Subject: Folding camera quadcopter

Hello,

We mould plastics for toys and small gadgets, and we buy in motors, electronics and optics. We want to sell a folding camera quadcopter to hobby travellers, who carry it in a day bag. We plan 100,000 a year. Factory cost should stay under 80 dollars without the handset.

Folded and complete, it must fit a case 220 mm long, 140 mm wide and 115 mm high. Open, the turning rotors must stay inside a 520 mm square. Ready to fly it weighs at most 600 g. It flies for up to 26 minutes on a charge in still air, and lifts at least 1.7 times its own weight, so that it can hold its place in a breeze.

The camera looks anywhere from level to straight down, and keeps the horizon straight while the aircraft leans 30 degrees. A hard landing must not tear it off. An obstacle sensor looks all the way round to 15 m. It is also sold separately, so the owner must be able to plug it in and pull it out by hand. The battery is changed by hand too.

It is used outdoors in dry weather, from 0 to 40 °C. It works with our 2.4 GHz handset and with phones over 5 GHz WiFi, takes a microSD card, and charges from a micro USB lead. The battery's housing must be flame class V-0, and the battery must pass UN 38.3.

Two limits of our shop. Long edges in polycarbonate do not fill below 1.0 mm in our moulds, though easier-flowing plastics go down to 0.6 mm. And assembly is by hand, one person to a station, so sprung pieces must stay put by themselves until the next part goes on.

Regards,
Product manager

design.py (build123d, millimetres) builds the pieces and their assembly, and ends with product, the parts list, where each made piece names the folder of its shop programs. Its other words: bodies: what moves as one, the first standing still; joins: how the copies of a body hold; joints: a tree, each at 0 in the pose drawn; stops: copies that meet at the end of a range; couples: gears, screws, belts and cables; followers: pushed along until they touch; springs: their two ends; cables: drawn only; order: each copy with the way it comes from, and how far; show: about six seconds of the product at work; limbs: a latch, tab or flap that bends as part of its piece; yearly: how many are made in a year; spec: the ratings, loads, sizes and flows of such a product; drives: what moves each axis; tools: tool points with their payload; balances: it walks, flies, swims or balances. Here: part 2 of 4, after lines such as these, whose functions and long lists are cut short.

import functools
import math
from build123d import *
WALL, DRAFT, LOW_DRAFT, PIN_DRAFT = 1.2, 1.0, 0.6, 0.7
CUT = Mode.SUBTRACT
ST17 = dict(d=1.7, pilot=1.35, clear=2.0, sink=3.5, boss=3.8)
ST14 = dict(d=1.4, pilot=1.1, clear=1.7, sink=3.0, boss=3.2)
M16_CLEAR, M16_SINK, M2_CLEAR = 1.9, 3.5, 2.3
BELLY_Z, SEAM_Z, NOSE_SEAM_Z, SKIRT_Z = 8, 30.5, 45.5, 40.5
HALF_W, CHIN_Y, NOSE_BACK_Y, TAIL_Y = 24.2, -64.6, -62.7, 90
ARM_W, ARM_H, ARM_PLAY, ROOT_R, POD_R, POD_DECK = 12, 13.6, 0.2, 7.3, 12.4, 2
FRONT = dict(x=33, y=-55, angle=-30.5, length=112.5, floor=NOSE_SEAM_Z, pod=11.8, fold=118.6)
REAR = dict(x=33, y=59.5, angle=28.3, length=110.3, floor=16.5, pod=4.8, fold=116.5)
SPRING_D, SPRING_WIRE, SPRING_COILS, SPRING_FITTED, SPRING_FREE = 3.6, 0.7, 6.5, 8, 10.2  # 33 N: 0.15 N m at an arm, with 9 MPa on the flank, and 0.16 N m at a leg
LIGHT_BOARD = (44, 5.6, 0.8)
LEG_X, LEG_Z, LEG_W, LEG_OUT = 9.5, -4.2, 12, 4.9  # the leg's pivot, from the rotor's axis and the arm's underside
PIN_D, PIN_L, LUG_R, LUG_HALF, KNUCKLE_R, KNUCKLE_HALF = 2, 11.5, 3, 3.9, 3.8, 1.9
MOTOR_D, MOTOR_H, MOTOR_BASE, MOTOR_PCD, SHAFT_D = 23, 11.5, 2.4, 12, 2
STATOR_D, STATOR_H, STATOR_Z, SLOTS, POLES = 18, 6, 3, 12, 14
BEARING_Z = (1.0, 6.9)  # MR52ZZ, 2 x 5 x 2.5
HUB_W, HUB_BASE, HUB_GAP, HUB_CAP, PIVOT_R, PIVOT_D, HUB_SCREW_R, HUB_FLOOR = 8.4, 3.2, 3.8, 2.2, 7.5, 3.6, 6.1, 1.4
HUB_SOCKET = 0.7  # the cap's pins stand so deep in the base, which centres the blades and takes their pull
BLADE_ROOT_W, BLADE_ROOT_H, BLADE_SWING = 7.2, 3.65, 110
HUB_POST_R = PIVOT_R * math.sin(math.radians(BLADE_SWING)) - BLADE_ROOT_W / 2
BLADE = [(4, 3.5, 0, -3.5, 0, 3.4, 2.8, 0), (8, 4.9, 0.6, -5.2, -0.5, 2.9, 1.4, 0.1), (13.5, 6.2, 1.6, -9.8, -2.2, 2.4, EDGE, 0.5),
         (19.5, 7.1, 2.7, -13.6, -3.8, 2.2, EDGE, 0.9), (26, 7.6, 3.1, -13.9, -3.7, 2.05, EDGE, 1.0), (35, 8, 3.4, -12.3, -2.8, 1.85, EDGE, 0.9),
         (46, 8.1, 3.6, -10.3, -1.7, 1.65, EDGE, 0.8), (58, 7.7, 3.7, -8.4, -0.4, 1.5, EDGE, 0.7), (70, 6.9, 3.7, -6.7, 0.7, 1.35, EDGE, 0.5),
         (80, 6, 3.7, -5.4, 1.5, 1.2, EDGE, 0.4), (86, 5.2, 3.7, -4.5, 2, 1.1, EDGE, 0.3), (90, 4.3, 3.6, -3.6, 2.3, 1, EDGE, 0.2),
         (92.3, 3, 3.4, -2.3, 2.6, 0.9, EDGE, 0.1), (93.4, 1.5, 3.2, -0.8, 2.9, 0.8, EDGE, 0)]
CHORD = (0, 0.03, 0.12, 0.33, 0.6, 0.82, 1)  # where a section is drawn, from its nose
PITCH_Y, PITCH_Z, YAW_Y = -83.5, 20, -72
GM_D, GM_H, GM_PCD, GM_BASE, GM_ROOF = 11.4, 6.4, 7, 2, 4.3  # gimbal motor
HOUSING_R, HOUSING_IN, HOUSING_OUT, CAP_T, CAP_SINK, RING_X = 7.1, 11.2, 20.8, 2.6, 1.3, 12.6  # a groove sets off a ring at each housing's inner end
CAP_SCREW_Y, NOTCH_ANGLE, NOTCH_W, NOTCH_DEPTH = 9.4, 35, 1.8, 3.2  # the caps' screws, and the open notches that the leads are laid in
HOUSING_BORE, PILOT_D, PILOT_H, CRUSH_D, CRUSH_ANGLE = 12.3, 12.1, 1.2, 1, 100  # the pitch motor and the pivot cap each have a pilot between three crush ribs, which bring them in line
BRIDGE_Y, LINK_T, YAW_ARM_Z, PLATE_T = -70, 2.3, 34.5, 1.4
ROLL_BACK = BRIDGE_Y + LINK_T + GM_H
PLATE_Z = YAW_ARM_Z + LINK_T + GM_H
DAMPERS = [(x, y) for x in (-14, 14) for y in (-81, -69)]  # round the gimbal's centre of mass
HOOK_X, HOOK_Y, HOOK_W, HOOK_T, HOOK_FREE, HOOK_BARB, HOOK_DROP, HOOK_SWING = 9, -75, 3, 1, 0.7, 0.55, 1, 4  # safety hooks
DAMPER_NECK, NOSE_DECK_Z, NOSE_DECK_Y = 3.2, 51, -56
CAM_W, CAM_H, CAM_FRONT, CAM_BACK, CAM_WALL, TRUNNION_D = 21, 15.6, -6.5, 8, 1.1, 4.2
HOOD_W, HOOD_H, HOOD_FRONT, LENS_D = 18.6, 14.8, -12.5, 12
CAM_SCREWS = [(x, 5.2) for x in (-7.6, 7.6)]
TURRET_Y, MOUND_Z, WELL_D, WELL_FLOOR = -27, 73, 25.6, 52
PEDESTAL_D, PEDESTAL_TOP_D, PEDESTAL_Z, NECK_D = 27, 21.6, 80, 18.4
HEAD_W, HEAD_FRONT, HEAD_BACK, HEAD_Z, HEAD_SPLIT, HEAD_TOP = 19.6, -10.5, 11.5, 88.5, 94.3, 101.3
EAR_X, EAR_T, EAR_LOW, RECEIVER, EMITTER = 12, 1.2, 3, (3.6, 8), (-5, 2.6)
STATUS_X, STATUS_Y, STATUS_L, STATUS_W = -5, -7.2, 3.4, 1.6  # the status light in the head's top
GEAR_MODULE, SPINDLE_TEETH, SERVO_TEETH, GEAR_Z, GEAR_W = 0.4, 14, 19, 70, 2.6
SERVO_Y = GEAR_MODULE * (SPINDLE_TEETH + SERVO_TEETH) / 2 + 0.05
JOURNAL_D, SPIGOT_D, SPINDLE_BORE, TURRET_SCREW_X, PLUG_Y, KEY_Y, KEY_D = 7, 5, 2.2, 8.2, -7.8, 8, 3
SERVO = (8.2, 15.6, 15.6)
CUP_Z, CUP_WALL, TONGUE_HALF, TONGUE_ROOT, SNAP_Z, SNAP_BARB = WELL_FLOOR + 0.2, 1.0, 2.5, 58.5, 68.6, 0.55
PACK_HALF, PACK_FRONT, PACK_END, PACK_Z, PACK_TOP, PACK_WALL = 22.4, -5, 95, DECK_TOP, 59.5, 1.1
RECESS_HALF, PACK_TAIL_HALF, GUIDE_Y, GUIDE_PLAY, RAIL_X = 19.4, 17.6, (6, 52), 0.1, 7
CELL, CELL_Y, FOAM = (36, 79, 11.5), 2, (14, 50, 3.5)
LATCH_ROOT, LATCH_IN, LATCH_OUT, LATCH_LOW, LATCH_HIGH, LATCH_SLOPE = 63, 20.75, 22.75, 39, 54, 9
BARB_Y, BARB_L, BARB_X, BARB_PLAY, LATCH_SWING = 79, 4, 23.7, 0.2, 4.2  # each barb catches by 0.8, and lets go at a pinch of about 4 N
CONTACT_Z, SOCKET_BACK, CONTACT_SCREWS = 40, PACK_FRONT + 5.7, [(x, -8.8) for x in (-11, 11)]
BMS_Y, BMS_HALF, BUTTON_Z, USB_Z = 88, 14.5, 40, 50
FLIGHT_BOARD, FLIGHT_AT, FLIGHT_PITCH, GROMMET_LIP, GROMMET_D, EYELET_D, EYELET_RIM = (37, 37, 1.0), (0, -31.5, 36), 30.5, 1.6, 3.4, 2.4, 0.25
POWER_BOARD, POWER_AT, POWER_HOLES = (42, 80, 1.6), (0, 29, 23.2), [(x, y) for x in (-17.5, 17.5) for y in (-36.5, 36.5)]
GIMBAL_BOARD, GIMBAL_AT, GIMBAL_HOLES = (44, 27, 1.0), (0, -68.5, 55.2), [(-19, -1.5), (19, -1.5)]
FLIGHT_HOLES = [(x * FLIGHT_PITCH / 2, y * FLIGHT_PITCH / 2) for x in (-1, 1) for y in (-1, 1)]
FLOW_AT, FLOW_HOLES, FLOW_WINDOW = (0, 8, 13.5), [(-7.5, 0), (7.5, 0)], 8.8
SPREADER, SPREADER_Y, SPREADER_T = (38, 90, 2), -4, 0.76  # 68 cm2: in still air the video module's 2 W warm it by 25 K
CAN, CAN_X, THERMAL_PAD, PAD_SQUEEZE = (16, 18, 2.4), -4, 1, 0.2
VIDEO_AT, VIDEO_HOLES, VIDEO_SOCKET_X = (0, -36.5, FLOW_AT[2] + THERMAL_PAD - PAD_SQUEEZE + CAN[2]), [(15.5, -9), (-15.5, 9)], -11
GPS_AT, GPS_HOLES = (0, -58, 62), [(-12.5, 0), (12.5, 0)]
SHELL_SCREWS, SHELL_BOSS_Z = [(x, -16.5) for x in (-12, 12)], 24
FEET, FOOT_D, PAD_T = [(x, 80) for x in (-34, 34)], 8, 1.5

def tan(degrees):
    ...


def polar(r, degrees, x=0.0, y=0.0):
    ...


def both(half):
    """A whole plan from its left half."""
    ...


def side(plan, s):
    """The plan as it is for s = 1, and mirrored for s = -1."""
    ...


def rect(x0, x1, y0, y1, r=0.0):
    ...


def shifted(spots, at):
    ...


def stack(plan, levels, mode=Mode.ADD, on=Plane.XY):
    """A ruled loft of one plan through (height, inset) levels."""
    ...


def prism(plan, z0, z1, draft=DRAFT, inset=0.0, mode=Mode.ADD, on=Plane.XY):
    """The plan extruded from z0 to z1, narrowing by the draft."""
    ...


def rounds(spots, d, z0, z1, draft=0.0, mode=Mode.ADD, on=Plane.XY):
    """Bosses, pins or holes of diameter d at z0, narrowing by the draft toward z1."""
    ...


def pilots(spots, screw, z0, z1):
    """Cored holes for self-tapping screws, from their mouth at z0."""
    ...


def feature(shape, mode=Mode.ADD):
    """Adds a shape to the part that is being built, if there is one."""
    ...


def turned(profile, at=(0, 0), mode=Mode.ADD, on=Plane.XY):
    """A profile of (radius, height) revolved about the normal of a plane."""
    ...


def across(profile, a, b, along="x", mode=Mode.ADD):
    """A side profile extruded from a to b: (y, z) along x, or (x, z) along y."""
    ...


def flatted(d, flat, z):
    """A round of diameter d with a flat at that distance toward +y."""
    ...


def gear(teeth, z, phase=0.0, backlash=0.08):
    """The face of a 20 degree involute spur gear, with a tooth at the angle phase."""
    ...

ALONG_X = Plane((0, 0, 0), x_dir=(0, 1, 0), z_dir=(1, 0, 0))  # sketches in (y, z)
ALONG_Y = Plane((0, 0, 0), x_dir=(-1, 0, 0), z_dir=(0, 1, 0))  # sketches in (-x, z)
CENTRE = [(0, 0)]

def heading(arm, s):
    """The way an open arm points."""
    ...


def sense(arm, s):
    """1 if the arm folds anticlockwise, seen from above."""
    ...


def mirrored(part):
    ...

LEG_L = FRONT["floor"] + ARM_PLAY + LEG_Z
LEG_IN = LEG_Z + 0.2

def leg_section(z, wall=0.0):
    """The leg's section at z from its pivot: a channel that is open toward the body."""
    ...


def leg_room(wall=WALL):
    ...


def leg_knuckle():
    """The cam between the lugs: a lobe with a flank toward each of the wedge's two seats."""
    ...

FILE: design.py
def make_leg():
    with BuildPart() as leg:
        loft([leg_section(z) for z in (-LEG_Z, -3, -LEG_L)], ruled=True)
        for s in (-1, 1):
            across([(s * 1.6, -LEG_L), (s * 5, -LEG_L), (s * 5, -LEG_L + 3.4)], -5, 8, mode=CUT)
        with BuildPart(mode=CUT):  # the inner corner is rounded about the pivot
            across([(-6, 0), (0, 0), (0, -LEG_IN), (0.8, -LEG_Z + 0.1), (-6, -LEG_Z + 0.1)], -8, 8, "y")
            rounds(CENTRE, -2 * LEG_IN, -8, 8, mode=CUT, on=ALONG_Y)
        add(leg_room(), mode=CUT)
        add(leg_knuckle())
        rounds(CENTRE, PIN_D + 0.05, -8, 8, mode=CUT, on=ALONG_Y)
    return leg.part


# ---- Rotors

def make_hub_base():
    pivots, screws, reach = [(s * PIVOT_R, 0) for s in (-1, 1)], [(0, s * HUB_SCREW_R) for s in (-1, 1)], PIVOT_R + HUB_W / 2
    with BuildPart() as hub:
        with BuildSketch():
            SlotOverall(2 * reach, HUB_W)
            SlotCenterToCenter(2 * HUB_SCREW_R, 5.4, rotation=90)
        extrude(amount=HUB_BASE)
        rounds(CENTRE, 2 * HUB_POST_R, HUB_BASE, HUB_BASE + HUB_GAP, LOW_DRAFT)
        rounds(CENTRE, SHAFT_D + 0.02, 0, 3, mode=CUT)
        rounds(CENTRE, SHAFT_D + 0.7, 0, 0.4, 45, CUT)
        rounds(CENTRE, 4.2, HUB_BASE + HUB_GAP, 3, DRAFT, CUT)
        rounds(pivots, ST17["sink"], 0, 1.5, mode=CUT)
        rounds(pivots, ST17["clear"], 0, HUB_BASE, mode=CUT)
        socket = PIVOT_D / 2 - HUB_GAP * tan(LOW_DRAFT) + 0.005
        for at in pivots:
            turned([(0, HUB_BASE - HUB_SOCKET), (socket, HUB_BASE - HUB_SOCKET), (socket, HUB_BASE - 0.2), (socket + 0.2, HUB_BASE), (0, HUB_BASE)], at, CUT)
        rounds(screws, M16_SINK, HUB_FLOOR, HUB_BASE, mode=CUT)
        rounds(screws, M16_CLEAR, 0, HUB_BASE, mode=CUT)
    return hub.part


def make_hub_cap():
    pivots, under = [(s * PIVOT_R, 0) for s in (-1, 1)], HUB_BASE + HUB_GAP
    with BuildPart() as cap:
        with BuildSketch(Plane.XY.offset(under)):
            SlotCenterToCenter(2 * PIVOT_R, HUB_W)
        extrude(amount=HUB_CAP)
        fillet(cap.edges().group_by(Axis.Z)[-1], 0.7)
        rounds(pivots, PIVOT_D, under, HUB_BASE - HUB_SOCKET, LOW_DRAFT)
        rounds(pivots, ST17["pilot"], HUB_BASE - HUB_SOCKET, under + HUB_CAP, mode=CUT)
        rounds(pivots, 2.2, under + HUB_CAP - 0.8, under + HUB_CAP, mode=CUT)
    return cap.part


def camber_line(station, lift=0.0):
    """Points of a blade station from its leading to its trailing edge: lift 1 is its upper face, -1 its lower one. A four-digit NACA section is laid over the thickness of the tail."""
    x, y0, z0, y1, z1, thick, tail, camber = station
    naca = lambda u: 2.969 * math.sqrt(u) - 1.26 * u - 3.516 * u ** 2 + 2.843 * u ** 3 - 1.036 * u ** 4
    return [Vector(x, y0 + (y1 - y0) * u, z0 + (z1 - z0) * u + 4 * camber * u * (1 - u) + lift * ((thick - tail) * naca(u) + tail * (u > 0)) / 2) for u in CHORD]


def aerofoil(station):
    """One curve from the tail, round the nose and back."""
    points = camber_line(station, 1)[:0:-1] + camber_line(station, -1)
    skin = Edge.make_spline(points, parameters=[1 - math.sqrt(u) for u in CHORD[:0:-1]] + [1 + math.sqrt(u) for u in CHORD])
    return Face(Wire([skin, Edge.make_line(points[-1], points[0])]))


@functools.cache
def make_blade_a():
    """Turns anticlockwise, seen from above."""
    half = BLADE_ROOT_W / 2
    with BuildPart() as blade:
        with BuildSketch():
            Circle(half)
            Rectangle(BLADE[0][0], BLADE_ROOT_W, align=(Align.MIN, Align.CENTER))
            Circle(PIVOT_D / 2 + 0.1, mode=CUT)
        extrude(amount=BLADE_ROOT_H / 2, both=True)
        for s in (-1, 1):
            rounds(CENTRE, PIVOT_D + 0.8, s * BLADE_ROOT_H / 2, s * (BLADE_ROOT_H / 2 - 0.4), 45, CUT)
        loft([aerofoil(station) for station in BLADE])
    return blade.part


def make_blade_b():
    return mirrored(make_blade_a())


def make_motor_base():
    with BuildPart() as base:
        rounds(CENTRE, MOTOR_D - 1, 0, MOTOR_BASE - 0.3)
        rounds([polar(MOTOR_PCD / 2, a) for a in range(45, 360, 90)], 4, 0, MOTOR_BASE)
        rounds(CENTRE, 7, 0, BEARING_Z[1] + 2.5)
        rounds([polar(7.6, a) for a in (0, 90, 270)], 4.4, 0, MOTOR_BASE, mode=CUT)
        prism(rect(-12, -5.6, -2, 2), 0, MOTOR_BASE, draft=0, mode=CUT)
        turned([(0, 0), (2.5, 0), (2.5, BEARING_Z[0] + 2.5), (2, BEARING_Z[0] + 2.5), (2, BEARING_Z[1]), (2.5, BEARING_Z[1]), (2.5, 10), (0, 10)], mode=CUT)
        rounds([polar(MOTOR_PCD / 2, a) for a in range(45, 360, 90)], 2, 0, MOTOR_BASE, mode=CUT)
    return base.part


def make_motor_stator():
    """Twelve wound teeth."""
    with BuildPart() as stator:
        with BuildSketch(Plane.XY.offset(STATOR_Z)):
            Circle(STATOR_D / 2)
            with PolarLocations(7.5, SLOTS, start_angle=180 / SLOTS):
                Rectangle(5, 0.8, mode=CUT)
            Circle(3.5, mode=CUT)
        extrude(amount=STATOR_H)
        with Locations((0, 0, STATOR_Z + STATOR_H / 2)):
            with PolarLocations(6.5, SLOTS):
                Box(3, 1.8, STATOR_H + 1)
    return stator.part


def make_motor_bearing():
    with BuildPart() as bearing:
        turned([(1, 0), (1.4, 0), (1.4, 0.2), (2.1, 0.2), (2.1, 0), (2.5, 0), (2.5, 2.5), (2.1, 2.5), (2.1, 2.3), (1.4, 2.3), (1.4, 2.5), (1, 2.5)])
    return bearing.part


def make_motor_bell():
    """With its shaft, the shaft's clip and fourteen magnets."""
    r, roof = MOTOR_D / 2, MOTOR_H - 1.6
    with BuildPart() as bell:
        turned([(0, 0.3), (1.9, 0.3), (1.9, BEARING_Z[0] - 0.05), (0.98, BEARING_Z[0] - 0.05), (0.98, BEARING_Z[1] + 2.55), (1.4, BEARING_Z[1] + 2.55), (1.4, roof), (r - 1, roof), (r - 1, MOTOR_BASE + 0.1),
                (r, MOTOR_BASE + 0.1), (r, MOTOR_H - 1), (r - 1, MOTOR_H), (SHAFT_D / 2, MOTOR_H), (SHAFT_D / 2, MOTOR_H + 3), (0, MOTOR_H + 3)])
        with Locations((0, 0, STATOR_Z + STATOR_H / 2)):
            with PolarLocations(STATOR_D / 2 + 0.95, POLES):
                Box(1.4, 3.2, STATOR_H)
        with BuildSketch(Plane.XY.offset(roof)):
            for a in (0, 180):
                SlotArc(Edge.make_circle(6.8, start_angle=a - 42, end_angle=a + 42), 2.8)
        extrude(amount=2, mode=CUT)
        rounds([(0, s * HUB_SCREW_R) for s in (-1, 1)], 1.6, roof, MOTOR_H, mode=CUT)
    return bell.part


def make_detent_spring():
    with BuildPart() as spring:
        rounds(CENTRE, SPRING_D, 0, SPRING_FITTED)
        rounds(CENTRE, SPRING_D - 2 * SPRING_WIRE, 0, SPRING_FITTED, mode=CUT)
    return spring.part


# ---- Gimbal. The camera's pieces and the yoke are drawn about the point where the pitch and roll axes cross

GM_SCREWS = [(s * GM_PCD / 2, 0) for s in (-1, 1)]
YOKE_FRONT = BRIDGE_Y - PITCH_Y
CAP_X = HOUSING_OUT - CAP_T


def make_gimbal_stator():
    """Base and nine wound teeth."""
    with BuildPart() as stator:
        rounds(CENTRE, GM_D, 0, GM_BASE)
        rounds(CENTRE, 4.6, 0, GM_ROOF - 0.1)
        with Locations((0, 0, 3.15)):
            with PolarLocations(3.2, 9):
                Box(2.2, 1.3, 1.9)
        rounds(CENTRE, 3.04, 0, 5, mode=CUT)
        rounds(GM_SCREWS, 1.6, 0, GM_BASE, mode=CUT)
    return stator.part


def make_pitch_stator():
    """The same, with a pilot for the yoke's bore."""
    with BuildPart() as stator:
        add(make_gimbal_stator())
        turned([(GM_D / 2 - 0.1, 0), (PILOT_D / 2, 0), (PILOT_D / 2, GM_BASE - 0.3), (GM_D / 2 - 0.1, GM_BASE)])
    return stator.part


def gimbal_bell():
    r = GM_D / 2
    turned([(0, 0.2), (1.5, 0.2), (1.5, GM_ROOF), (4.6, GM_ROOF), (4.6, GM_BASE + 0.2), (r, GM_BASE + 0.2), (r, GM_H), (0, GM_H)])


def make_gimbal_rotor():
    """Magnet ring on its shaft."""
    with BuildPart() as rotor:
        gimbal_bell()
        rounds(GM_SCREWS, 1.6, GM_ROOF, GM_H, mode=CUT)
    return rotor.part


def make_pitch_rotor():
    """The same, with a flatted hub for the camera."""
    with BuildPart() as rotor:
        gimbal_bell()
        rounds(CENTRE, 6, GM_H, CAP_X - CAM_W / 2)
        extrude(flatted(TRUNNION_D, 1.5, GM_H), CAP_X - CAM_W / 2 - GM_H + 2.4, dir=(0, 0, 1))
    return rotor.part


def hook_windows(mode):
    """The mould's steel reaches the barbs through these."""
    return [prism(rect(s * (HOOK_X + HOOK_T / 2), s * (HOOK_X + HOOK_T / 2 + HOOK_FREE + HOOK_BARB + 0.3), HOOK_Y - YAW_Y - HOOK_W / 2 - 0.2, HOOK_Y - YAW_Y + HOOK_W / 2 + 0.2), 0, PLATE_T, draft=0, mode=mode) for s in (-1, 1)]


HOOK_Z = NOSE_DECK_Z + WALL + HOOK_DROP - PLATE_Z


def make_gimbal_plate():
    """Its two hooks snap through the deck and hang free there; in a hard landing they catch it before a damper can pull out."""
    inner, outer, y = HOOK_X - HOOK_T / 2, HOOK_X + HOOK_T / 2, HOOK_Y - YAW_Y
    tip, lean = outer + HOOK_FREE + HOOK_BARB, HOOK_Z * tan(LOW_DRAFT)
    with BuildPart() as plate:
        prism(rect(-17.4, 17.4, -12.4, 6.4, 3.4), 0, PLATE_T, draft=0)
        rounds([(x, y - YAW_Y) for x, y in DAMPERS], DAMPER_NECK, 0, PLATE_T, mode=CUT)
        rounds(GM_SCREWS, M16_CLEAR, 0, PLATE_T, mode=CUT)
        hook_windows(CUT)
        for s in (-1, 1):
            prism(rect(s * 5.5, s * 6.6, -11.4, 5.4), PLATE_T, PLATE_T + 1.8, draft=0)
            with BuildPart():
                hook = [(inner - 0.2, PLATE_T), (outer, PLATE_T), (outer + lean, HOOK_Z), (tip, HOOK_Z), (tip, HOOK_Z + 0.3), (outer + 0.3, HOOK_Z + 1.4), (inner + lean, HOOK_Z + 1.4)]
                across([(s * x, z) for x, z in hook], y - HOOK_W / 2, y + HOOK_W / 2, "y")
                prism(rect(-12, 12, y - HOOK_W / 2, y + HOOK_W / 2), PLATE_T, HOOK_Z + 2, LOW_DRAFT, mode=Mode.INTERSECT)
    return plate.part


DAMPER_GAP = NOSE_DECK_Z - PLATE_Z
DAMPER_TOP, DAMPER_TAIL = DAMPER_GAP + WALL + 2, (1.6, 12)
DAMPER_BALL, DAMPER_WALL, DAMPER_BORE, DAMPER_FLANGE, DAMPER_LIP, DAMPER_FOOT = 8, 0.5, 2, 5, 1, 1.8
DAMPER_MID, DAMPER_HALF, DAMPER_BULGE = (PLATE_T + DAMPER_GAP) / 2, (DAMPER_GAP - PLATE_T) / 2 - DAMPER_LIP, (DAMPER_BALL - DAMPER_FLANGE) / 2
DAMPER_ARC = (DAMPER_HALF ** 2 + DAMPER_BULGE ** 2) / (2 * DAMPER_BULGE)


def damper_hollow(mode):
    bore, centre, arc = DAMPER_BORE / 2, DAMPER_BALL / 2 - DAMPER_ARC, DAMPER_ARC - DAMPER_WALL
    floor, roof = DAMPER_MID - arc, DAMPER_MID + arc
    with BuildSketch(Plane.XZ) as section:
        with BuildLine():
            Polyline((centre, roof), (0, roof), (0, -DAMPER_FOOT), (bore, -DAMPER_FOOT), (bore, floor), (centre, floor))
            ThreePointArc((centre, floor), (centre + arc, DAMPER_MID), (centre, roof))
        make_face()
    return revolve(section.sketch, Axis.Z, mode=mode)


def make_damper():
    """A thin hollow ball of 30 Shore A, which keeps the rotors' shaking from the gimbal. Its solid upper head is pulled through the deck by a tail, which is then snipped off."""
    top, neck, flange = DAMPER_GAP, DAMPER_NECK / 2, DAMPER_FLANGE / 2
    with BuildPart() as damper:
        with BuildSketch(Plane.XZ):
            with BuildLine():
                Polyline((flange, top - DAMPER_LIP), (flange, top), (neck, top), (neck, top + WALL), (flange, top + WALL), (flange, top + WALL + 0.5), (DAMPER_TAIL[0] / 2, DAMPER_TOP), (0, DAMPER_TOP),
                         (0, -DAMPER_FOOT), (neck, -DAMPER_FOOT), (flange, -0.7), (flange, 0), (neck, 0), (neck, PLATE_T), (flange, PLATE_T), (flange, PLATE_T + DAMPER_LIP))
                ThreePointArc((flange, PLATE_T + DAMPER_LIP), (DAMPER_BALL / 2, DAMPER_MID), (flange, top - DAMPER_LIP))
            make_face()
        revolve(axis=Axis.Z)
        damper_hollow(CUT)
    return damper.part


def yaw_arm_holes(mode):
    back = ROLL_BACK - YAW_Y
    return rounds([(x, PITCH_Z - YAW_ARM_Z) for x, _ in GM_SCREWS], M16_CLEAR, back - 0.5, back + LINK_T + 0.5, mode=mode, on=ALONG_Y)


def make_yaw_arm():
    """Drawn about the yaw axis, from its underside."""
    back, axis, half = ROLL_BACK - YAW_Y, PITCH_Z - YAW_ARM_Z, 6.2
    with BuildPart() as arm:
        with BuildPart():
            across([(back, 0.1), (back, axis - 6.5), (back + LINK_T - 0.1, axis - 6.5), (back + LINK_T + 0.15, 0.1)], -half, half)
            with BuildPart(mode=Mode.INTERSECT):
                across([(-half, 0.1), (-half + 0.3, axis), (half - 0.3, axis), (half, 0.1)], back - 1, back + 3, "y")
                rounds([(0, axis)], 2 * half - 0.6, back - 1, back + 3, on=ALONG_Y)
        prism([(-half, -half, half - 0.05), (half, -half, half - 0.05), (half, back + LINK_T + 0.15, 0), (-half, back + LINK_T + 0.15, 0)], 0, LINK_T, draft=0)
        rounds(GM_SCREWS, M16_CLEAR, 0, LINK_T, mode=CUT)
        yaw_arm_holes(CUT)
    return arm.part


def yoke_bore(s, mode):
    with BuildPart() as bore:
        rounds(CENTRE, HOUSING_BORE, s * CAP_X, s * (HOUSING_IN - 0.5), LOW_DRAFT, on=ALONG_X)
        rounds([polar((PILOT_D + CRUSH_D) / 2, CRUSH_ANGLE + a) for a in (0, 120, 240)], CRUSH_D - 0.02, s * CAP_X, s * (HOUSING_IN - 0.5), -LOW_DRAFT, CUT, ALONG_X)
        rounds([(CAP_SCREW_Y, 0)], ST17["pilot"], s * CAP_X, s * (CAP_X - 4.6), on=ALONG_X)
        prism(rect(0, HOUSING_R + 0.3, -NOTCH_W / 2, NOTCH_W / 2), s * CAP_X, s * (CAP_X - NOTCH_DEPTH), LOW_DRAFT, on=Plane((0, 0, 0), x_dir=(0, *polar(1, NOTCH_ANGLE)), z_dir=(1, 0, 0)))
        if s > 0:  # takes the motor cap's key
            prism(rect(-0.9, 0.9, -HOUSING_R - 0.3, 0), CAP_X, CAP_X - 1.4, 0, on=ALONG_X)
    return feature(bore.part, mode)


def yoke_holes(mode):
    return rounds(GM_SCREWS, M16_CLEAR, YOKE_FRONT - 0.5, YOKE_FRONT + LINK_T + 0.5, mode=mode, on=ALONG_Y)


def make_roll_yoke():
    back = YOKE_FRONT + LINK_T
    plan = [(CAP_X, 5, 0), (CAP_X, 11.8, 0), (13, back, 2), (-13, back, 2), (-CAP_X, 11.8, 0), (-CAP_X, 5, 0), (-14, 5, 0), (-14, 11.6, 0), (-11.5, YOKE_FRONT, 0), (11.5, YOKE_FRONT, 0), (14, 11.6, 0), (14, 5, 0)]
    with BuildPart() as yoke:
        prism(plan, -2.9, 2.9, draft=0)
        for s in (-1, 1):
            rounds(CENTRE, 2 * HOUSING_R, s * HOUSING_IN, s * CAP_X, on=ALONG_X)
            turned([(HOUSING_R + r, s * (RING_X + x)) for r, x in ((0.1, -0.5), (-0.18, 0), (0.1, 0.5))], mode=CUT, on=ALONG_X)
        for s in (-1, 1):
            prism(rect(-HOUSING_IN, HOUSING_IN, -9, 9), 0, s * 8, -DRAFT, mode=CUT)
            yoke_bore(s, CUT)
        yoke_holes(CUT)
    return yoke.part


def yoke_cap():
    """The lid of a side housing, drawn flat: z points away from the camera, x to the tail."""
    with BuildPart() as cap:
        with BuildSketch():
            Circle(HOUSING_R)
            with Locations((CAP_SCREW_Y / 2, 0)):
                SlotCenterToCenter(CAP_SCREW_Y, 5.6)
        extrude(amount=CAP_T)
        chamfer(cap.edges().group_by(Axis.Z)[-1], 0.4)
        rounds([(CAP_SCREW_Y, 0)], ST17["clear"], 0, CAP_T, mode=CUT)
        rounds([(CAP_SCREW_Y, 0)], ST17["sink"], CAP_T - CAP_SINK, CAP_T, mode=CUT)
    return cap.part


def make_motor_cap():
    screws = [(0, x) for x, _ in GM_SCREWS]
    with BuildPart() as cap:
        add(yoke_cap())
        prism(rect(-0.85, 0.85, -HOUSING_R + 0.05, -HOUSING_R + 0.95), 0, -1.2, draft=0)  # a key, which keeps the cap from swinging about its screw
        rounds(screws, M16_CLEAR, 0, CAP_T, mode=CUT)
        rounds(screws, M16_SINK, CAP_T - CAP_SINK, CAP_T, mode=CUT)
    return cap.part


def make_pivot_cap():
    """Its slotted spigot is the camera's second bearing and the way for its cable."""
    reach = CAP_X - CAM_W / 2
    with BuildPart() as cap:
        add(yoke_cap())
        turned([(PILOT_D / 2 - 1, 0), (PILOT_D / 2, 0), (PILOT_D / 2, 0.3 - PILOT_H), (PILOT_D / 2 - 0.2, -PILOT_H), (PILOT_D / 2 - 1, -PILOT_H)])
        rounds(CENTRE, TRUNNION_D + 0.05, 0, -reach - 2.2, LOW_DRAFT)
        rounds(CENTRE, 2.2, -reach - 2.2, -1.2, PIN_DRAFT, CUT)
        prism(rect(0, 3, -0.8, 0.8), -reach - 2.2, -1.2, LOW_DRAFT, mode=CUT, on=Plane.XY.rotated((0, 0, -NOTCH_ANGLE)))
    return cap.part


WEIGHT_D, WEIGHT_L, WEIGHT_Z = 12, 5.65, -PILOT_H - 0.1


def weight_slot(mode):
    """Round the spigot, and out to the yoke's notch: the camera's lead lies in it."""
    with BuildPart() as slot:
        rounds(CENTRE, TRUNNION_D + 0.7, 0, WEIGHT_Z - WEIGHT_L, 2.2)
        prism(rect(0, WEIGHT_D, -NOTCH_W / 2 - 0.1, NOTCH_W / 2 + 0.1), 0, WEIGHT_Z - WEIGHT_L, 2.2, on=Plane.XY.rotated((0, 0, -NOTCH_ANGLE)))
    return feature(slot.part, mode)


def make_balance_weight():
    """3.7 g in the pivot's housing balance the pitch motor about the roll axis. Drawn like the cap."""
    with BuildPart() as weight:
        rounds(CENTRE, WEIGHT_D, WEIGHT_Z, WEIGHT_Z - WEIGHT_L, 1.2)
        rounds(CENTRE, PILOT_D - 2.3, WEIGHT_Z, -0.1, 3)
        weight_slot(CUT)
    return weight.part


CAM_PLAN = rect(-CAM_W / 2, CAM_W / 2, CAM_FRONT, CAM_BACK, 1.6)
HOOD_NECK_D, DISH = 10.4, 0.5  # the hood's face is dished toward the glass
GLASS_Z = CAM_FRONT - HOOD_FRONT - DISH - 0.6


def camera_seats(mode):
    """For the hood's neck, the pivot cap's spigot and the pitch motor's flatted hub."""
    return [rounds(CENTRE, HOOD_NECK_D + 0.1, CAM_FRONT - 1, CAM_FRONT + 2, mode=mode, on=ALONG_Y), rounds(CENTRE, TRUNNION_D + 0.25, -CAM_W / 2 - 1, -CAM_W / 2 + 2, mode=mode, on=ALONG_X),
            extrude(ALONG_X * flatted(TRUNNION_D + 0.06, 1.53, CAM_W / 2 - 2), 3, dir=(1, 0, 0), mode=mode)]


def camera_half(s):
    """The upper (1) or lower (-1) half of the camera's case."""
    high = CAM_H / 2
    with BuildPart() as half:
        stack(CAM_PLAN, [(0, 0), (s * (high - 0.7), 0.12), (s * high, 0.7)])
        prism(CAM_PLAN, 0, s * (high - CAM_WALL), inset=CAM_WALL, mode=CUT)
        camera_seats(CUT)
        reach = ST14["boss"] / 2 + 0.85 * (s < 0)
        for x, y in CAM_SCREWS:  # bosses in the rear corners
            prism(rect(x - math.copysign(reach, x), math.copysign(CAM_W / 2 - 0.6, x), y - reach, CAM_BACK - 0.6, 1.2), 0, s * (high - 0.6), -LOW_DRAFT)
    return half.part


def make_camera_top():
    high = CAM_H / 2
    with BuildPart() as top:
        add(camera_half(1))
        pilots(CAM_SCREWS, ST14, 0, 4.2)
        # the toothed ridge along the back, and the vents
        prism(rect(-9.4, 9.4, CAM_BACK - 2, CAM_BACK - 1), high - 0.2, high + 0.7, draft=0)
        with Locations((0, CAM_BACK - 2.5, high + 0.2)):
            with GridLocations(2.3, 0, 8, 1):
                Box(1, 1.2, 0.6)
        with Locations((0, -1.4, high)):
            with GridLocations(2.4, 2.6, 5, 3):
                Cylinder(0.55, 3, mode=CUT)
    return top.part


def make_camera_bottom():
    with BuildPart() as bottom:
        add(camera_half(-1))
        rounds(CAM_SCREWS, ST14["clear"], 0, -WALL, mode=CUT)
        rounds(CAM_SCREWS, ST14["sink"], -WALL, -CAM_H / 2, -LOW_DRAFT, CUT)
    return bottom.part


def make_lens_hood():
    """Drawn along z, which points ahead, from the front of the case."""
    long, plan = CAM_FRONT - HOOD_FRONT, rect(-HOOD_W / 2, HOOD_W / 2, -HOOD_H / 2, HOOD_H / 2, 4.6)
    with BuildPart() as hood:
        stack(plan, [(0, 0), (long - 0.8, 0.12), (long, 0.9)])
        prism(plan, 0, long - 1.7 - DISH, inset=1.1, mode=CUT)
        turned([(4, -1), (HOOD_NECK_D / 2, -1), (HOOD_NECK_D / 2, 0), (HOOD_NECK_D / 2 + 0.1, long - 1.2 - DISH), (4, long - 1.2 - DISH)])
        turned([(0, -1.1), (4.1, -1.1), (4.22, GLASS_Z), (LENS_D / 2 + 0.05, GLASS_Z), (LENS_D / 2 + 0.05, long - DISH), (HOOD_W / 2, long), (0, long)], mode=CUT)
    return hood.part


def make_camera_module():
    """Image board, lens holder and a 110 degree lens, drawn like the hood."""
    front = GLASS_Z - 0.3
    with BuildPart() as module:
        prism(rect(-7, 7, -6.2, 6.2, 1), -6, -5, draft=0)
        prism(rect(-4.6, 4.6, -4.6, 4.6), -5, -1.2, draft=0)
        prism(rect(-3, 3, -3, 3), -7, -6, draft=0)
        turned([(0, -1.2), (4.08, -1.2), (4.08, front), (3.3, front), (3.3, front - 0.8), (2.4, front - 0.3), (1.2, front), (0.4, front + 0.1), (0, front + 0.1)])
    return module.part


def make_lens_glass():
    with BuildPart() as glass:
        rounds(CENTRE, LENS_D, GLASS_Z, GLASS_Z + 0.55)
    return glass.part


# ---- Turret, drawn about its axis at the heights at which it stands

TURRET_SCREWS = [(s * TURRET_SCREW_X, 0) for s in (-1, 1)]
CUP_FLOOR, CUP_SEAT, GATE_FLAT = CUP_Z + 1.1, CUP_Z + 2.8, 0.48
SERVO_PLAN = rect(-SERVO[0] / 2, SERVO[0] / 2, SERVO_Y + 3.6 - SERVO[1], SERVO_Y + 3.6, 1.5)
FLANGE_TOP = GEAR_Z + GEAR_W + 1.3
SPIGOT_FLAT, SERVO_SHOULDER, OUTPUT_D, OUTPUT_FLAT, OUTPUT_TOP = 2.1, GEAR_Z - 1, 3.6, 1.4, GEAR_Z + GEAR_W - 1
NECK_FOOT = PEDESTAL_Z + 0.15


def tongue_slits(mode):
    half = [(TONGUE_HALF + 1.3, MOUND_Z + 0.1), (TONGUE_HALF + 1, TONGUE_ROOT), (TONGUE_HALF, TONGUE_ROOT), (TONGUE_HALF - 0.15, SNAP_Z + 1.6)]
    return [across(half + [(-y, z) for y, z in half[::-1]], s * 10.4, s * 14, mode=mode) for s in (-1, 1)]


def make_turret_plug():
    """The cup that snaps into the cover's well and holds the servo."""
    r = WELL_D / 2
    with BuildPart() as cup:
        turned([(0, CUP_Z), (r - 0.9, CUP_Z), (r - 0.48, CUP_Z + 0.4), (r - 0.19, SNAP_Z), (r - 0.26, MOUND_Z), (r - CUP_WALL - 0.26, MOUND_Z), (r - CUP_WALL - 0.56, CUP_FLOOR), (0, CUP_FLOOR)])
        across([(r - GATE_FLAT - 0.17, CUP_Z), (r, CUP_Z), (r, MOUND_Z), (r - GATE_FLAT - 0.05, MOUND_Z), (r - GATE_FLAT, SNAP_Z)], -5, 5, mode=CUT)  # a flat keeps the gate's mark off the well
        tongue_slits(CUT)
        with BuildPart():  # a barb on each tongue, ramped both ways
            turned([(r - 0.5, SNAP_Z - 1), (r + SNAP_BARB, SNAP_Z - 0.1), (r + SNAP_BARB, SNAP_Z + 0.1), (r - 0.5, SNAP_Z + 1)])
            prism(rect(-r - 1, r + 1, 0.2 - TONGUE_HALF, TONGUE_HALF - 0.2), SNAP_Z - 1, SNAP_Z + 1, draft=0, mode=Mode.INTERSECT)
        with BuildPart():
            prism(SERVO_PLAN, CUP_FLOOR, CUP_FLOOR + 2.8, draft=0, inset=-1.2)
            prism(SERVO_PLAN, CUP_FLOOR, CUP_FLOOR + 2.8, draft=0, inset=-0.1, mode=CUT)
            rounds(CENTRE, WELL_D - 2.2, CUP_FLOOR, CUP_FLOOR + 3, mode=Mode.INTERSECT)
        rounds(TURRET_SCREWS, 5.4, CUP_FLOOR, CUP_SEAT)
        rounds(TURRET_SCREWS, ST17["sink"], CUP_Z, CUP_SEAT - WALL, mode=CUT)
        rounds(TURRET_SCREWS, ST17["clear"], CUP_Z, CUP_SEAT, mode=CUT)
        prism(rect(-4, 4, PLUG_Y - 1, PLUG_Y + 1), CUP_Z, CUP_FLOOR, draft=0, mode=CUT)
        turned([(0, CUP_Z - 4.8), (KEY_D / 2 - 0.6, CUP_Z - 4.8), (KEY_D / 2 - 0.05, CUP_Z - 4.2), (KEY_D / 2, CUP_Z), (0, CUP_Z)], (0, KEY_Y))  # the key enters before the pins do
    return cup.part


def make_turret_base():
    r, top = PEDESTAL_D / 2, PEDESTAL_TOP_D / 2
    with BuildPart() as base:
        turned([(JOURNAL_D / 2 + 0.08, FLANGE_TOP + 0.1), (JOURNAL_D / 2 + 1.3, FLANGE_TOP + 0.1), (JOURNAL_D / 2 + 1.4, PEDESTAL_Z - WALL), (top - 1.1, PEDESTAL_Z - WALL), (WELL_D / 2 - CUP_WALL - 0.15, MOUND_Z + 1),
                (WELL_D / 2 - CUP_WALL - 0.1, MOUND_Z), (r, MOUND_Z), (r, MOUND_Z + 0.6), (top, PEDESTAL_Z - 0.5), (top - 0.6, PEDESTAL_Z), (JOURNAL_D / 2 + 0.14, PEDESTAL_Z)])
        # a grip on each side, for pulling the turret out
        for s in (-1, 1):
            across([(s * 12.3, MOUND_Z), (s * 14, MOUND_Z), (s * 13.9, MOUND_Z + 2), (s * 12.2, PEDESTAL_Z - 2.2), (s * 10.9, PEDESTAL_Z - 2.2)], -2.5, 2.5, "y")
        with BuildPart():  # four ribs centre it in the cup, and so set the gears' distance
            mouth = WELL_D / 2 - CUP_WALL - 0.31
            turned([(9.4, MOUND_Z - 1.6), (mouth - 0.4, MOUND_Z - 1.6), (mouth - 0.02, MOUND_Z - 1), (mouth, MOUND_Z), (mouth + 0.7, MOUND_Z), (top - 0.7, PEDESTAL_Z - 0.9), (9.2, PEDESTAL_Z - 0.9)])
            with BuildPart(mode=Mode.INTERSECT):
                for angle in (-45, 45):
                    prism(rect(-r, r, -0.5, 0.5), MOUND_Z - 2, PEDESTAL_Z, -LOW_DRAFT, on=Plane.XY.rotated((0, 0, angle)))
        rounds(TURRET_SCREWS, ST17["boss"] - 0.2, CUP_SEAT, PEDESTAL_Z - 1, -0.55)
        pilots(TURRET_SCREWS, ST17, CUP_SEAT, CUP_SEAT + 6)
    return base.part


def make_turret_spindle():
    """Pinion, thrust flange, journal and flatted spigot in one."""
    with BuildPart() as spindle:
        extrude(gear(SPINDLE_TEETH, GEAR_Z, 90), GEAR_W + 0.3, dir=(0, 0, 1))
        rounds(CENTRE, JOURNAL_D + 2.4, FLANGE_TOP - 1, FLANGE_TOP)
        rounds(CENTRE, JOURNAL_D, FLANGE_TOP, NECK_FOOT - 0.3, LOW_DRAFT)
        rounds(CENTRE, JOURNAL_D - 0.13, NECK_FOOT - 0.3, NECK_FOOT, 45)
        extrude(flatted(SPIGOT_D, SPIGOT_FLAT, NECK_FOOT), 4.8, dir=(0, 0, 1))
        turned([(SPIGOT_D / 2 + 0.1, NECK_FOOT + 4.3), (SPIGOT_D / 2 + 0.1, NECK_FOOT + 4.9), (SPIGOT_D / 2 - 0.5, NECK_FOOT + 4.9)], mode=CUT)
        rounds(CENTRE, SPINDLE_BORE, NECK_FOOT + 5, GEAR_Z, -PIN_DRAFT, CUT)
    return spindle.part

def make_servo_gear():
    with BuildPart() as wheel:
        rounds(CENTRE, GEAR_MODULE * (SERVO_TEETH + 2) + 0.2, SERVO_SHOULDER, GEAR_Z - 0.15)
        extrude(gear(SERVO_TEETH, GEAR_Z - 0.15, -90 + 180 / SERVO_TEETH), GEAR_W + 0.15, dir=(0, 0, 1))
        extrude(flatted(OUTPUT_D + 0.08, OUTPUT_FLAT + 0.04, SERVO_SHOULDER), OUTPUT_TOP - SERVO_SHOULDER, dir=(0, 0, 1), mode=CUT)
        rounds(CENTRE, M16_CLEAR, OUTPUT_TOP, GEAR_Z + GEAR_W, mode=CUT)
    return wheel.part


def make_servo_case():
    with BuildPart() as case:
        prism(SERVO_PLAN, CUP_FLOOR, CUP_FLOOR + SERVO[2] - 3, draft=0)
        rounds([(0, SERVO_Y)], 7, CUP_FLOOR, CUP_FLOOR + SERVO[2])
        rounds([(0, SERVO_Y)], OUTPUT_D + 0.06, CUP_FLOOR + SERVO[2] - 4, CUP_FLOOR + SERVO[2], mode=CUT)
    return case.part


def make_servo_output():
    with BuildPart() as shaft:
        rounds(CENTRE, OUTPUT_D, CUP_FLOOR + SERVO[2] - 4, OUTPUT_TOP)
        prism(rect(-2, 2, OUTPUT_FLAT, 2), SERVO_SHOULDER, OUTPUT_TOP, draft=0, mode=CUT)
        rounds(CENTRE, 1.6, OUTPUT_TOP - 4, OUTPUT_TOP, mode=CUT)
    return shaft.part


HEAD_PLAN = rect(-HEAD_W / 2, HEAD_W / 2, HEAD_FRONT, HEAD_BACK, 1.6)
EARS = [(s * EAR_X, 0) for s in (-1, 1)]
FACE_HALF, FACE_Z = 8, (HEAD_Z + 1.4, HEAD_TOP - 1.4)


def face_opening(s, mode):
    """The window's opening in the upper (1) or lower (-1) shell."""
    edge = FACE_Z[s > 0]
    return across([(-FACE_HALF - 0.15, HEAD_SPLIT), (FACE_HALF + 0.15, HEAD_SPLIT), (FACE_HALF, edge - s), (FACE_HALF - 1, edge), (1 - FACE_HALF, edge), (-FACE_HALF, edge - s)], HEAD_FRONT - 1, HEAD_FRONT + 2, "y", mode)


def head_half(end, ear):
    """One shell of the turret's head, from the split to its end."""
    s = math.copysign(1, end - HEAD_SPLIT)
    with BuildPart() as half:
        stack(HEAD_PLAN, [(HEAD_SPLIT, 0), (end - s * 1.2, 0.14), (end - s * 0.35, 0.5), (end, 1.4)])
        prism(rect(-EAR_X - 2.2, EAR_X + 2.2, -4, 4, 2), HEAD_SPLIT, HEAD_SPLIT + s * ear)
        prism(HEAD_PLAN, HEAD_SPLIT, end - s * WALL, inset=1.1, mode=CUT)
        face_opening(s, CUT)
    return half.part


def neck_slot(mode):
    return prism(rect(-5.6, 5.6, HEAD_Z - 2.8, HEAD_Z - 0.4, 0.6), -NECK_D / 2 - 1, -5.4, 2, mode=mode, on=ALONG_Y)


def make_turret_head_bottom():
    r, foot = NECK_D / 2, NECK_FOOT
    with BuildPart() as head:
        add(head_half(HEAD_Z, EAR_LOW))
        turned([(0, foot), (r - 0.6, foot), (r - 0.15, foot + 0.5), (r, HEAD_Z + 0.6), (0, HEAD_Z + 0.6)])
        turned([(SPIGOT_D / 2 + 1.8, foot + 3), (SPIGOT_D / 2 + 1.85, foot + WALL), (r - WALL - 0.15, foot + WALL), (r - WALL, HEAD_Z + 2), (0, HEAD_Z + 2), (0, foot + 3)], mode=CUT)
        extrude(flatted(SPIGOT_D + 0.1, SPIGOT_FLAT + 0.05, foot), 3, dir=(0, 0, 1), mode=CUT)
        neck_slot(CUT)
        rounds(EARS, ST14["pilot"], HEAD_SPLIT - EAR_LOW, HEAD_SPLIT, mode=CUT)
    return head.part


def make_turret_head_top():
    with BuildPart() as head:
        add(head_half(HEAD_TOP, EAR_T))
        rounds(EARS, ST14["clear"], HEAD_SPLIT, HEAD_SPLIT + EAR_T, mode=CUT)
        with BuildSketch(Plane((STATUS_X, STATUS_Y, HEAD_TOP))):
            SlotOverall(STATUS_L, STATUS_W)
        extrude(amount=-WALL - 0.1, mode=CUT)
    return head.part


def make_turret_window():
    """Drawn along z, which points ahead, from the inside of the head's front wall."""
    high = (FACE_Z[1] - FACE_Z[0]) / 2 - 0.1
    with BuildPart() as face:
        prism(rect(-FACE_HALF - 0.3, FACE_HALF + 0.3, -high - 0.2, high + 0.2, 1), -1.2, -0.2, draft=0)
        prism(rect(-FACE_HALF + 0.1, FACE_HALF - 0.1, -high, high, 1.8), -0.2, 0.6, draft=0)
        rounds([(RECEIVER[0] - 0.2, 0)], RECEIVER[1] + 0.9, 0.6, 1.4, 12)
        for x, d in (RECEIVER, EMITTER):
            rounds([(x - 0.2 * (x > 0), 0)], d - 0.9 * (x > 0), -1.2, 1.4, mode=CUT)
    return face.part


def make_laser_module():
    """Time-of-flight rangefinder with its two lenses and its status light, drawn like the face."""
    with BuildPart() as module:
        prism(rect(-8, 8, -5.2, 4.9, 0.8), -19.4, -1.2, draft=0)
        turned([(0, -1.2), (3.45, -1.2), (3.45, 0.5), (2.6, 1.05), (1.4, 1.4), (0.4, 1.55), (0, 1.55)], (RECEIVER[0] - 0.2, 0))
        turned([(0, -1.2), (1.2, -1.2), (1.2, 0.2), (0.7, 0.55), (0.2, 0.7), (0, 0.7)], (EMITTER[0], 0))
        with BuildSketch(Plane((STATUS_X, 4.9, HEAD_FRONT + 1.05 - STATUS_Y), x_dir=(1, 0, 0), z_dir=(0, 1, 0))):
            SlotOverall(STATUS_L - 0.4, STATUS_W - 0.4)
        extrude(amount=1.3)
    return module.part


def make_turret_header():
    """Four pins at 2 mm pitch."""
    with BuildPart() as header:
        prism(rect(-4, 4, -1, 1), CUP_Z, CUP_Z + 2, draft=0)
        rounds([(x, 0) for x in (-3, -1, 1, 3)], 0.6, CUP_Z - 3.6, CUP_Z + 4)
    return header.part


def make_turret_socket():
    with BuildPart() as socket:
        prism(rect(-4.6, 4.6, -1.6, 1.6), WELL_FLOOR - 4.6, WELL_FLOOR, draft=0)
        prism(rect(-5.6, 5.6, -2.4, 2.4), WELL_FLOOR - WALL - 1, WELL_FLOOR - WALL, draft=0)
        rounds([(x, 0) for x in (-3, -1, 1, 3)], 0.6, WELL_FLOOR - 3.8, WELL_FLOOR, mode=CUT)
    return socket.part


# ---- Battery

# Its nose is tapered, and its flanks are set back behind the latches
PACK_PLAN = both([(PACK_HALF - 2, PACK_FRONT, 2.8), (PACK_HALF, PACK_FRONT + 5, 4), (PACK_HALF, LATCH_ROOT, 0), (RECESS_HALF, LATCH_ROOT, 0), (RECESS_HALF, CELL_Y + CELL[1] + 1, 0), (PACK_TAIL_HALF, PACK_END, 4)])
LID_Z, PACK_FLOOR = PACK_TOP - WALL, PACK_Z + PACK_WALL
GAUGE_X = (-12, -8.5, 8.5, 12)


def pack_front_window(mode):
    return prism(rect(-7, 7, CONTACT_Z - 3, CONTACT_Z + 3), PACK_FRONT - 1, PACK_FRONT + 2, 0, mode=mode, on=ALONG_Y)


def pack_rear_windows(mode):
    """Power button, four gauge lights and the mouth for a micro USB plug, 11 x 6."""
    with BuildPart() as windows:
        rounds([(0, BUTTON_Z)], 7.4, PACK_END - 2.4, PACK_END + 1, on=ALONG_Y)
        rounds([(x, BUTTON_Z) for x in GAUGE_X], 1.6, PACK_END - 2.4, PACK_END + 1, on=ALONG_Y)
        prism(rect(-5.6, 5.6, USB_Z - 3, USB_Z + 3, 1.5), PACK_END - 2.4, PACK_END + 1, 0, on=ALONG_Y)
    return feature(windows.part, mode)


def latch(s):
    """A tongue outside the closed case, which is also its stop: a barb for the frame's window, and behind the frame a ribbed flank to pinch and pull."""
    barb = [(LATCH_OUT, BARB_Y - BARB_L), (BARB_X, BARB_Y - 0.9), (BARB_X, BARB_Y), (LATCH_OUT, BARB_Y)]
    ribs = [(LATCH_OUT + x, PACK_END - 3.7 - 2.8 * k + y) for k in (2, 1, 0) for x, y in ((0, -0.6), (0.6, -0.5), (0.6, 0.4), (0, 0.8))]
    lip = [(LATCH_OUT, PACK_END - 1.8), (HALF_W, PACK_END - 1.3), (HALF_W, PACK_END), (LATCH_IN, PACK_END)]
    plan = [(LATCH_IN, LATCH_ROOT - 1), (PACK_HALF - 0.3, LATCH_ROOT - 1), (LATCH_OUT, LATCH_ROOT + 2.5), *barb, *ribs, *lip]
    with BuildPart() as tongue:
        prism(side([(x, y, 0) for x, y in plan], s), LID_Z, LATCH_LOW, LOW_DRAFT)
        across([(LATCH_ROOT, LID_Z), (LATCH_ROOT + LATCH_SLOPE, LATCH_HIGH), (PACK_END + 1, LATCH_HIGH), (PACK_END + 1, LID_Z)], s * RECESS_HALF, s * 26, mode=CUT)
    return tongue.part


def make_battery_case():
    with BuildPart() as case:
        prism(PACK_PLAN, LID_Z, PACK_Z, LOW_DRAFT)
        prism(PACK_PLAN, LID_Z, PACK_FLOOR, LOW_DRAFT, PACK_WALL, CUT)
        rib = lambda s, x0, x1, y0, y1, high: prism(rect(s * x0, s * x1, y0, y1), PACK_FLOOR, PACK_FLOOR + high, 0.55)
        with BuildPart():
            rib(1, -16.5, 16.5, SOCKET_BACK + 0.02, CELL_Y - 0.1, 17)  # stops the cells, backs the socket and keeps the two apart
            for s in (-1, 1):
                for y in (15, 41):  # beside the cells
                    rib(s, CELL[0] / 2 + 0.1, PACK_HALF, y - 0.7, y + 0.7, 19)
                rib(s, RECESS_HALF - 0.9, PACK_HALF, LATCH_ROOT - 2.3, LATCH_ROOT - 0.6, 24)  # stiffens the latch's root
                # the socket's side and ledge
                rib(s, 8.6, 9.8, PACK_FRONT, SOCKET_BACK + 0.5, 11)
                rib(s, 7.2, 9, PACK_FRONT, SOCKET_BACK + 0.5, CONTACT_Z - 4 - PACK_FLOOR)
                # the board's slot, tied to the wall against a push on the button or the charging plug; its front rib stops the cells
                rib(s, 12.5, PACK_HALF, BMS_Y - 1.5, BMS_Y - 0.02, 21)
                rib(s, 13, 14.6, CELL_Y + CELL[1] + 0.1, BMS_Y - 0.8, 19)
                rib(s, 13.2, PACK_HALF, BMS_Y + 1.02, BMS_Y + 2.3, 18)
                rib(s, BMS_HALF + 0.1, BMS_HALF + 1.2, BMS_Y - 0.8, BMS_Y + 1.6, 5)
            prism(PACK_PLAN, LID_Z, PACK_Z, LOW_DRAFT, PACK_WALL - 0.3, Mode.INTERSECT)
        add([latch(s) for s in (-1, 1)])
        across([(PACK_FRONT, PACK_Z), (PACK_FRONT + 1.8, PACK_Z), (PACK_FRONT, PACK_Z + 0.6)], -PACK_HALF, PACK_HALF, mode=CUT)
        pack_front_window(CUT)
        pack_rear_windows(CUT)
    return case.part


def make_battery_lid():
    """Its lip leaves out the cells' swelling room between the latches."""
    with BuildPart() as lid:
        prism(PACK_PLAN, LID_Z, LID_Z - 1.2, draft=0, inset=PACK_WALL + 0.1)
        prism(PACK_PLAN, LID_Z, LID_Z - 1.2, draft=0, inset=PACK_WALL + 1.3, mode=CUT)
        prism(rect(-PACK_HALF, PACK_HALF, LATCH_ROOT - 3, CELL_Y + CELL[1] + 2), LID_Z, LID_Z - 1.2, draft=0, mode=CUT)
        prism(PACK_PLAN, LID_Z, PACK_TOP, draft=0)
        across([(PACK_FRONT, PACK_TOP), (PACK_FRONT, PACK_TOP - 0.3), (PACK_FRONT + 1.8, PACK_TOP)], -PACK_HALF, PACK_HALF, mode=CUT)
    return lid.part


def make_cell_pad():
    """Foam under the lid, at its free thickness: it holds the cells down and lets them swell."""
    with BuildPart() as pad:
        Box(*FOAM, align=(Align.CENTER, Align.MIN, Align.MAX))
    return pad.part


def make_power_button():
    with BuildPart() as button:
        turned([(0, 0), (4.6, 0), (4.6, 1), (3.5, 1), (3.5, 2.7), (3.1, 3.1), (0, 3.1)])
    return button.part


def make_cell():
    with BuildPart() as cell:
        prism(rect(-CELL[0] / 2, CELL[0] / 2, 0, CELL[2], 2), 0, CELL[1], draft=0, on=ALONG_Y)
    return cell.part


def make_battery_board():
    """Protection, balancing and charging module, upright behind the cells."""
    with BuildPart() as module:
        prism(rect(-BMS_HALF, BMS_HALF, PACK_FLOOR, LID_Z - 3.4), BMS_Y, BMS_Y + 1, draft=0, on=ALONG_Y)
        prism(rect(-3, 3, BUTTON_Z - 3, BUTTON_Z + 3), BMS_Y + 1, PACK_END - 2.5, draft=0, on=ALONG_Y)
        prism(rect(-3.8, 3.8, USB_Z - 1.4, USB_Z + 1.4, 0.8), BMS_Y + 1, PACK_END - 1.4, draft=0, on=ALONG_Y)
        prism(rect(-3.45, 3.45, USB_Z - 0.95, USB_Z + 0.95, 0.5), BMS_Y + 1.5, PACK_END, draft=0, mode=CUT, on=ALONG_Y)
        for x in (-6, 6):
            prism(rect(x - 2.5, x + 2.5, 44, 50), BMS_Y - 1.2, BMS_Y, draft=0, on=ALONG_Y)
    return module.part


def contact_blades(high, levels, mode):
    for x in (-3.5, 3.5):
        stack(rect(x - 0.4, x + 0.4, CONTACT_Z - high / 2, CONTACT_Z + high / 2), levels, mode, ALONG_Y)


def make_battery_socket():
    """Its slots are flared, and higher than the blades."""
    face = PACK_FRONT + 1.35
    with BuildPart() as socket:
        prism(rect(-8.5, 8.5, CONTACT_Z - 4, CONTACT_Z + 4), face, SOCKET_BACK, draft=0, on=ALONG_Y)
        contact_blades(4.8, [(face, -0.5), (face + 0.5, 0), (SOCKET_BACK - 0.3, 0)], CUT)
    return socket.part


def make_contact_block():
    with BuildPart() as block:
        prism(rect(-7.5, 7.5, PACK_FRONT - 5.6, PACK_FRONT - 0.2), CONTACT_Z - 3.5, CONTACT_Z + 3.5, draft=0)
        prism(rect(-13, 13, PACK_FRONT - 5.8, PACK_FRONT - 1.8, 1), CONTACT_Z - 1, CONTACT_Z + 0.5, draft=0)
        contact_blades(4, [(PACK_FRONT - 1, 0), (SOCKET_BACK - 1, 0), (SOCKET_BACK - 0.5, 0.25)], Mode.ADD)
        rounds(CONTACT_SCREWS, ST17["clear"], CONTACT_Z - 1, CONTACT_Z + 1, mode=CUT)
    return block.part


# ---- Boards and modules

def bare_board(size, holes, d, corner=2.0):
    with BuildPart() as board:
        with BuildSketch():
            RectangleRounded(size[0], size[1], corner)
            if holes:
                with Locations(*holes):
                    Circle(d / 2, mode=CUT)
        extrude(amount=size[2])
    return board.part


def make_flight_board():
    return bare_board(FLIGHT_BOARD, FLIGHT_HOLES, GROMMET_D)


def make_power_board():
    return bare_board(POWER_BOARD, POWER_HOLES, 2.2)


def make_gimbal_board():
    return bare_board(GIMBAL_BOARD, GIMBAL_HOLES, 2.2)


def make_light_board():
    return bare_board(LIGHT_BOARD, [], 0, 1)


def make_grommet():
    """Drawn as the eyelet squeezes it, a sixth under its free height."""
    t = FLIGHT_BOARD[2]
    with BuildPart() as grommet:
        turned([(EYELET_D / 2, -GROMMET_LIP), (2.3, -GROMMET_LIP), (2.3, 0), (GROMMET_D / 2, 0), (GROMMET_D / 2, t), (2.3, t), (2.3, t + GROMMET_LIP), (EYELET_D / 2, t + GROMMET_LIP)])
    return grommet.part


def make_eyelet():
    """The screw clamps this, and not the rubber."""
    top = FLIGHT_BOARD[2] + GROMMET_LIP
    with BuildPart() as eyelet:
        rounds(CENTRE, EYELET_D, -GROMMET_LIP, top)
        rounds(CENTRE, 4.2, top, top + EYELET_RIM)
        rounds(CENTRE, EYELET_D - 2 * EYELET_RIM, -GROMMET_LIP, top + EYELET_RIM, mode=CUT)
    return eyelet.part


SPREADER_HOLES = [(x, y - SPREADER_Y, d) for spots, d in ((shifted(VIDEO_HOLES, VIDEO_AT), 4.3), (SHELL_SCREWS, 7.6), (shifted(FLOW_HOLES, FLOW_AT), ST17["clear"])) for x, y in spots]


def make_heat_spreader():
    """It reaches back over the belly's vents."""
    with BuildPart() as plate:
        with BuildSketch():
            RectangleRounded(*SPREADER)
            for x, y, d in SPREADER_HOLES:
                with Locations((x, y)):
                    Circle(d / 2, mode=CUT)
            with Locations((FLOW_AT[0], FLOW_AT[1] - SPREADER_Y)):
                RectangleRounded(FLOW_WINDOW, FLOW_WINDOW, 0.6, mode=CUT)
        extrude(amount=SPREADER_T)
    return plate.part


def make_thermal_pad():
    """At its free thickness."""
    with BuildPart() as pad:
        Box(CAN[0], CAN[1], THERMAL_PAD, align=(Align.CENTER, Align.CENTER, Align.MIN))
    return pad.part


def make_video_module():
    """The shield can lies below, on the thermal pad; on top are the microSD slot, the flight board's plug and, facing the nose, the camera's."""
    with BuildPart() as module:
        add(bare_board((43, 25, 1), VIDEO_HOLES, ST17["clear"]))
        with Locations((CAN_X, 0, 0)):
            Box(*CAN, align=(Align.CENTER, Align.CENTER, Align.MAX))
        prism(rect(7, 21.4, -6.5, 6.5), 1, 2.9, draft=0)
        prism(rect(8, 22, -5.6, 5.6), 1.5, 2.6, draft=0, mode=CUT)
        prism(rect(-20, -15, -3, 6), 1, 3.9, draft=0)
        prism(rect(VIDEO_SOCKET_X - 3.8, VIDEO_SOCKET_X + 3.8, -12.5, -9), 1, 3, draft=0)
    return module.part


def make_flow_camera():
    with BuildPart() as module:
        add(bare_board((20, 14, 1), FLOW_HOLES, ST17["clear"], 1))
        prism(rect(-4, 4, -4, 4), -2.6, 0, draft=0)
        rounds(CENTRE, 6.4, -2.6, BELLY_Z + 0.3 - FLOW_AT[2])
        prism(rect(-3.5, 3.5, -6.5, -3.5), 1, 2.6, draft=0)
    return module.part


def make_gps_module():
    """Ceramic patch on top, receiver and compass below."""
    with BuildPart() as module:
        add(bare_board((30, 21, 1), GPS_HOLES, ST17["clear"]))
        prism(rect(-9, 9, -9, 9, 1.5), 1, 5, draft=0)
        prism(rect(-6, 6, 3.5, 10), -1.6, 0, draft=0)
    return module.part


def make_antenna():
    with BuildPart() as strip:
        Box(0.6, 3.4, 26, align=(Align.MAX, Align.CENTER, Align.MAX))
    return strip.part


# ---- Standard parts

def make_tapping_screw(d, length):
    """Pan head, cross recess, for plastics."""
    head, high = 0.95 * d, 0.83 * d
    with BuildPart() as screw:
        turned([(0, -length), (0.1 * d, -length), (d / 2, -length + 0.8 * d), (d / 2, 0), (head, 0), (head, 0.58 * high), (0.65 * d, high), (0, high)])
        cross_recess(d, high)
    return screw.part


def make_pan_screw(d, length):
    """ISO 7045."""
    high = 0.8 * d
    with BuildPart() as screw:
        turned([(0, -length), (0.38 * d, -length), (d / 2, -length + 0.12 * d), (d / 2, 0), (d, 0), (d, 0.45 * high), (0.6 * d, high), (0, high)])
        cross_recess(d, high)
    return screw.part


def cross_recess(d, top):
    with BuildSketch(Plane.XY.offset(top)) as cross:
        Rectangle(d, 0.22 * d)
        Rectangle(0.22 * d, d)
    extrude(cross.sketch, -0.45 * d, mode=CUT)


def make_leg_pin():
    """Its knurl, 2.3 over the crests, cuts into the leg's cheek; the crests are drawn only just into it."""
    with BuildPart() as pin:
        rounds(CENTRE, PIN_D, 0, PIN_L)
        chamfer(pin.edges().group_by(Axis.Z)[-1], 0.3)
        with BuildSketch():
            with PolarLocations(PIN_D / 2 - 0.08, 12):
                Rectangle(0.2, 0.2, rotation=45)
        extrude(amount=1.4)
    return pin.part


def make_push_on_clip():
    with BuildPart() as clip:
        turned([(SPIGOT_D / 2 - 0.02, 0.7), (3.6, 0), (5, 0), (5, 0.25), (3.7, 0.25), (SPIGOT_D / 2 - 0.02, 1)])
    return clip.part


def make_foot_pad():
    with BuildPart() as pad:
        rounds(CENTRE, FOOT_D, 0, -PAD_T)
    return pad.part


# ---- Where the pieces stand

CORNERS = [("front left", FRONT, 1), ("front right", FRONT, -1), ("rear left", REAR, 1), ("rear right", REAR, -1)]
ROTOR_ANGLES = (70, 114, 118, 62)
ANTICLOCKWISE = (False, True, True, False)
FLIP = Rot(180, 0, 0)
ARMS = [Pos(s * arm["x"], arm["y"], arm["floor"] + ARM_PLAY) * Rot(0, 0, heading(arm, s)) for _, arm, s in CORNERS]
SENSES = [sense(arm, s) for _, arm, s in CORNERS]
MOTORS = [at * Pos(arm["length"], 0, arm["pod"]) for at, (_, arm, _) in zip(ARMS, CORNERS)]
BELLS = [Pos(at.position) * Rot(0, 0, angle) for at, angle in zip(MOTORS, ROTOR_ANGLES)]
HUBS = [at * Pos(0, 0, MOTOR_H) for at in BELLS]
BLADES = [[at * Rot(0, 0, turn) * Pos(PIVOT_R, 0, HUB_BASE + HUB_GAP / 2) for turn in (0, 180)] for at in HUBS]
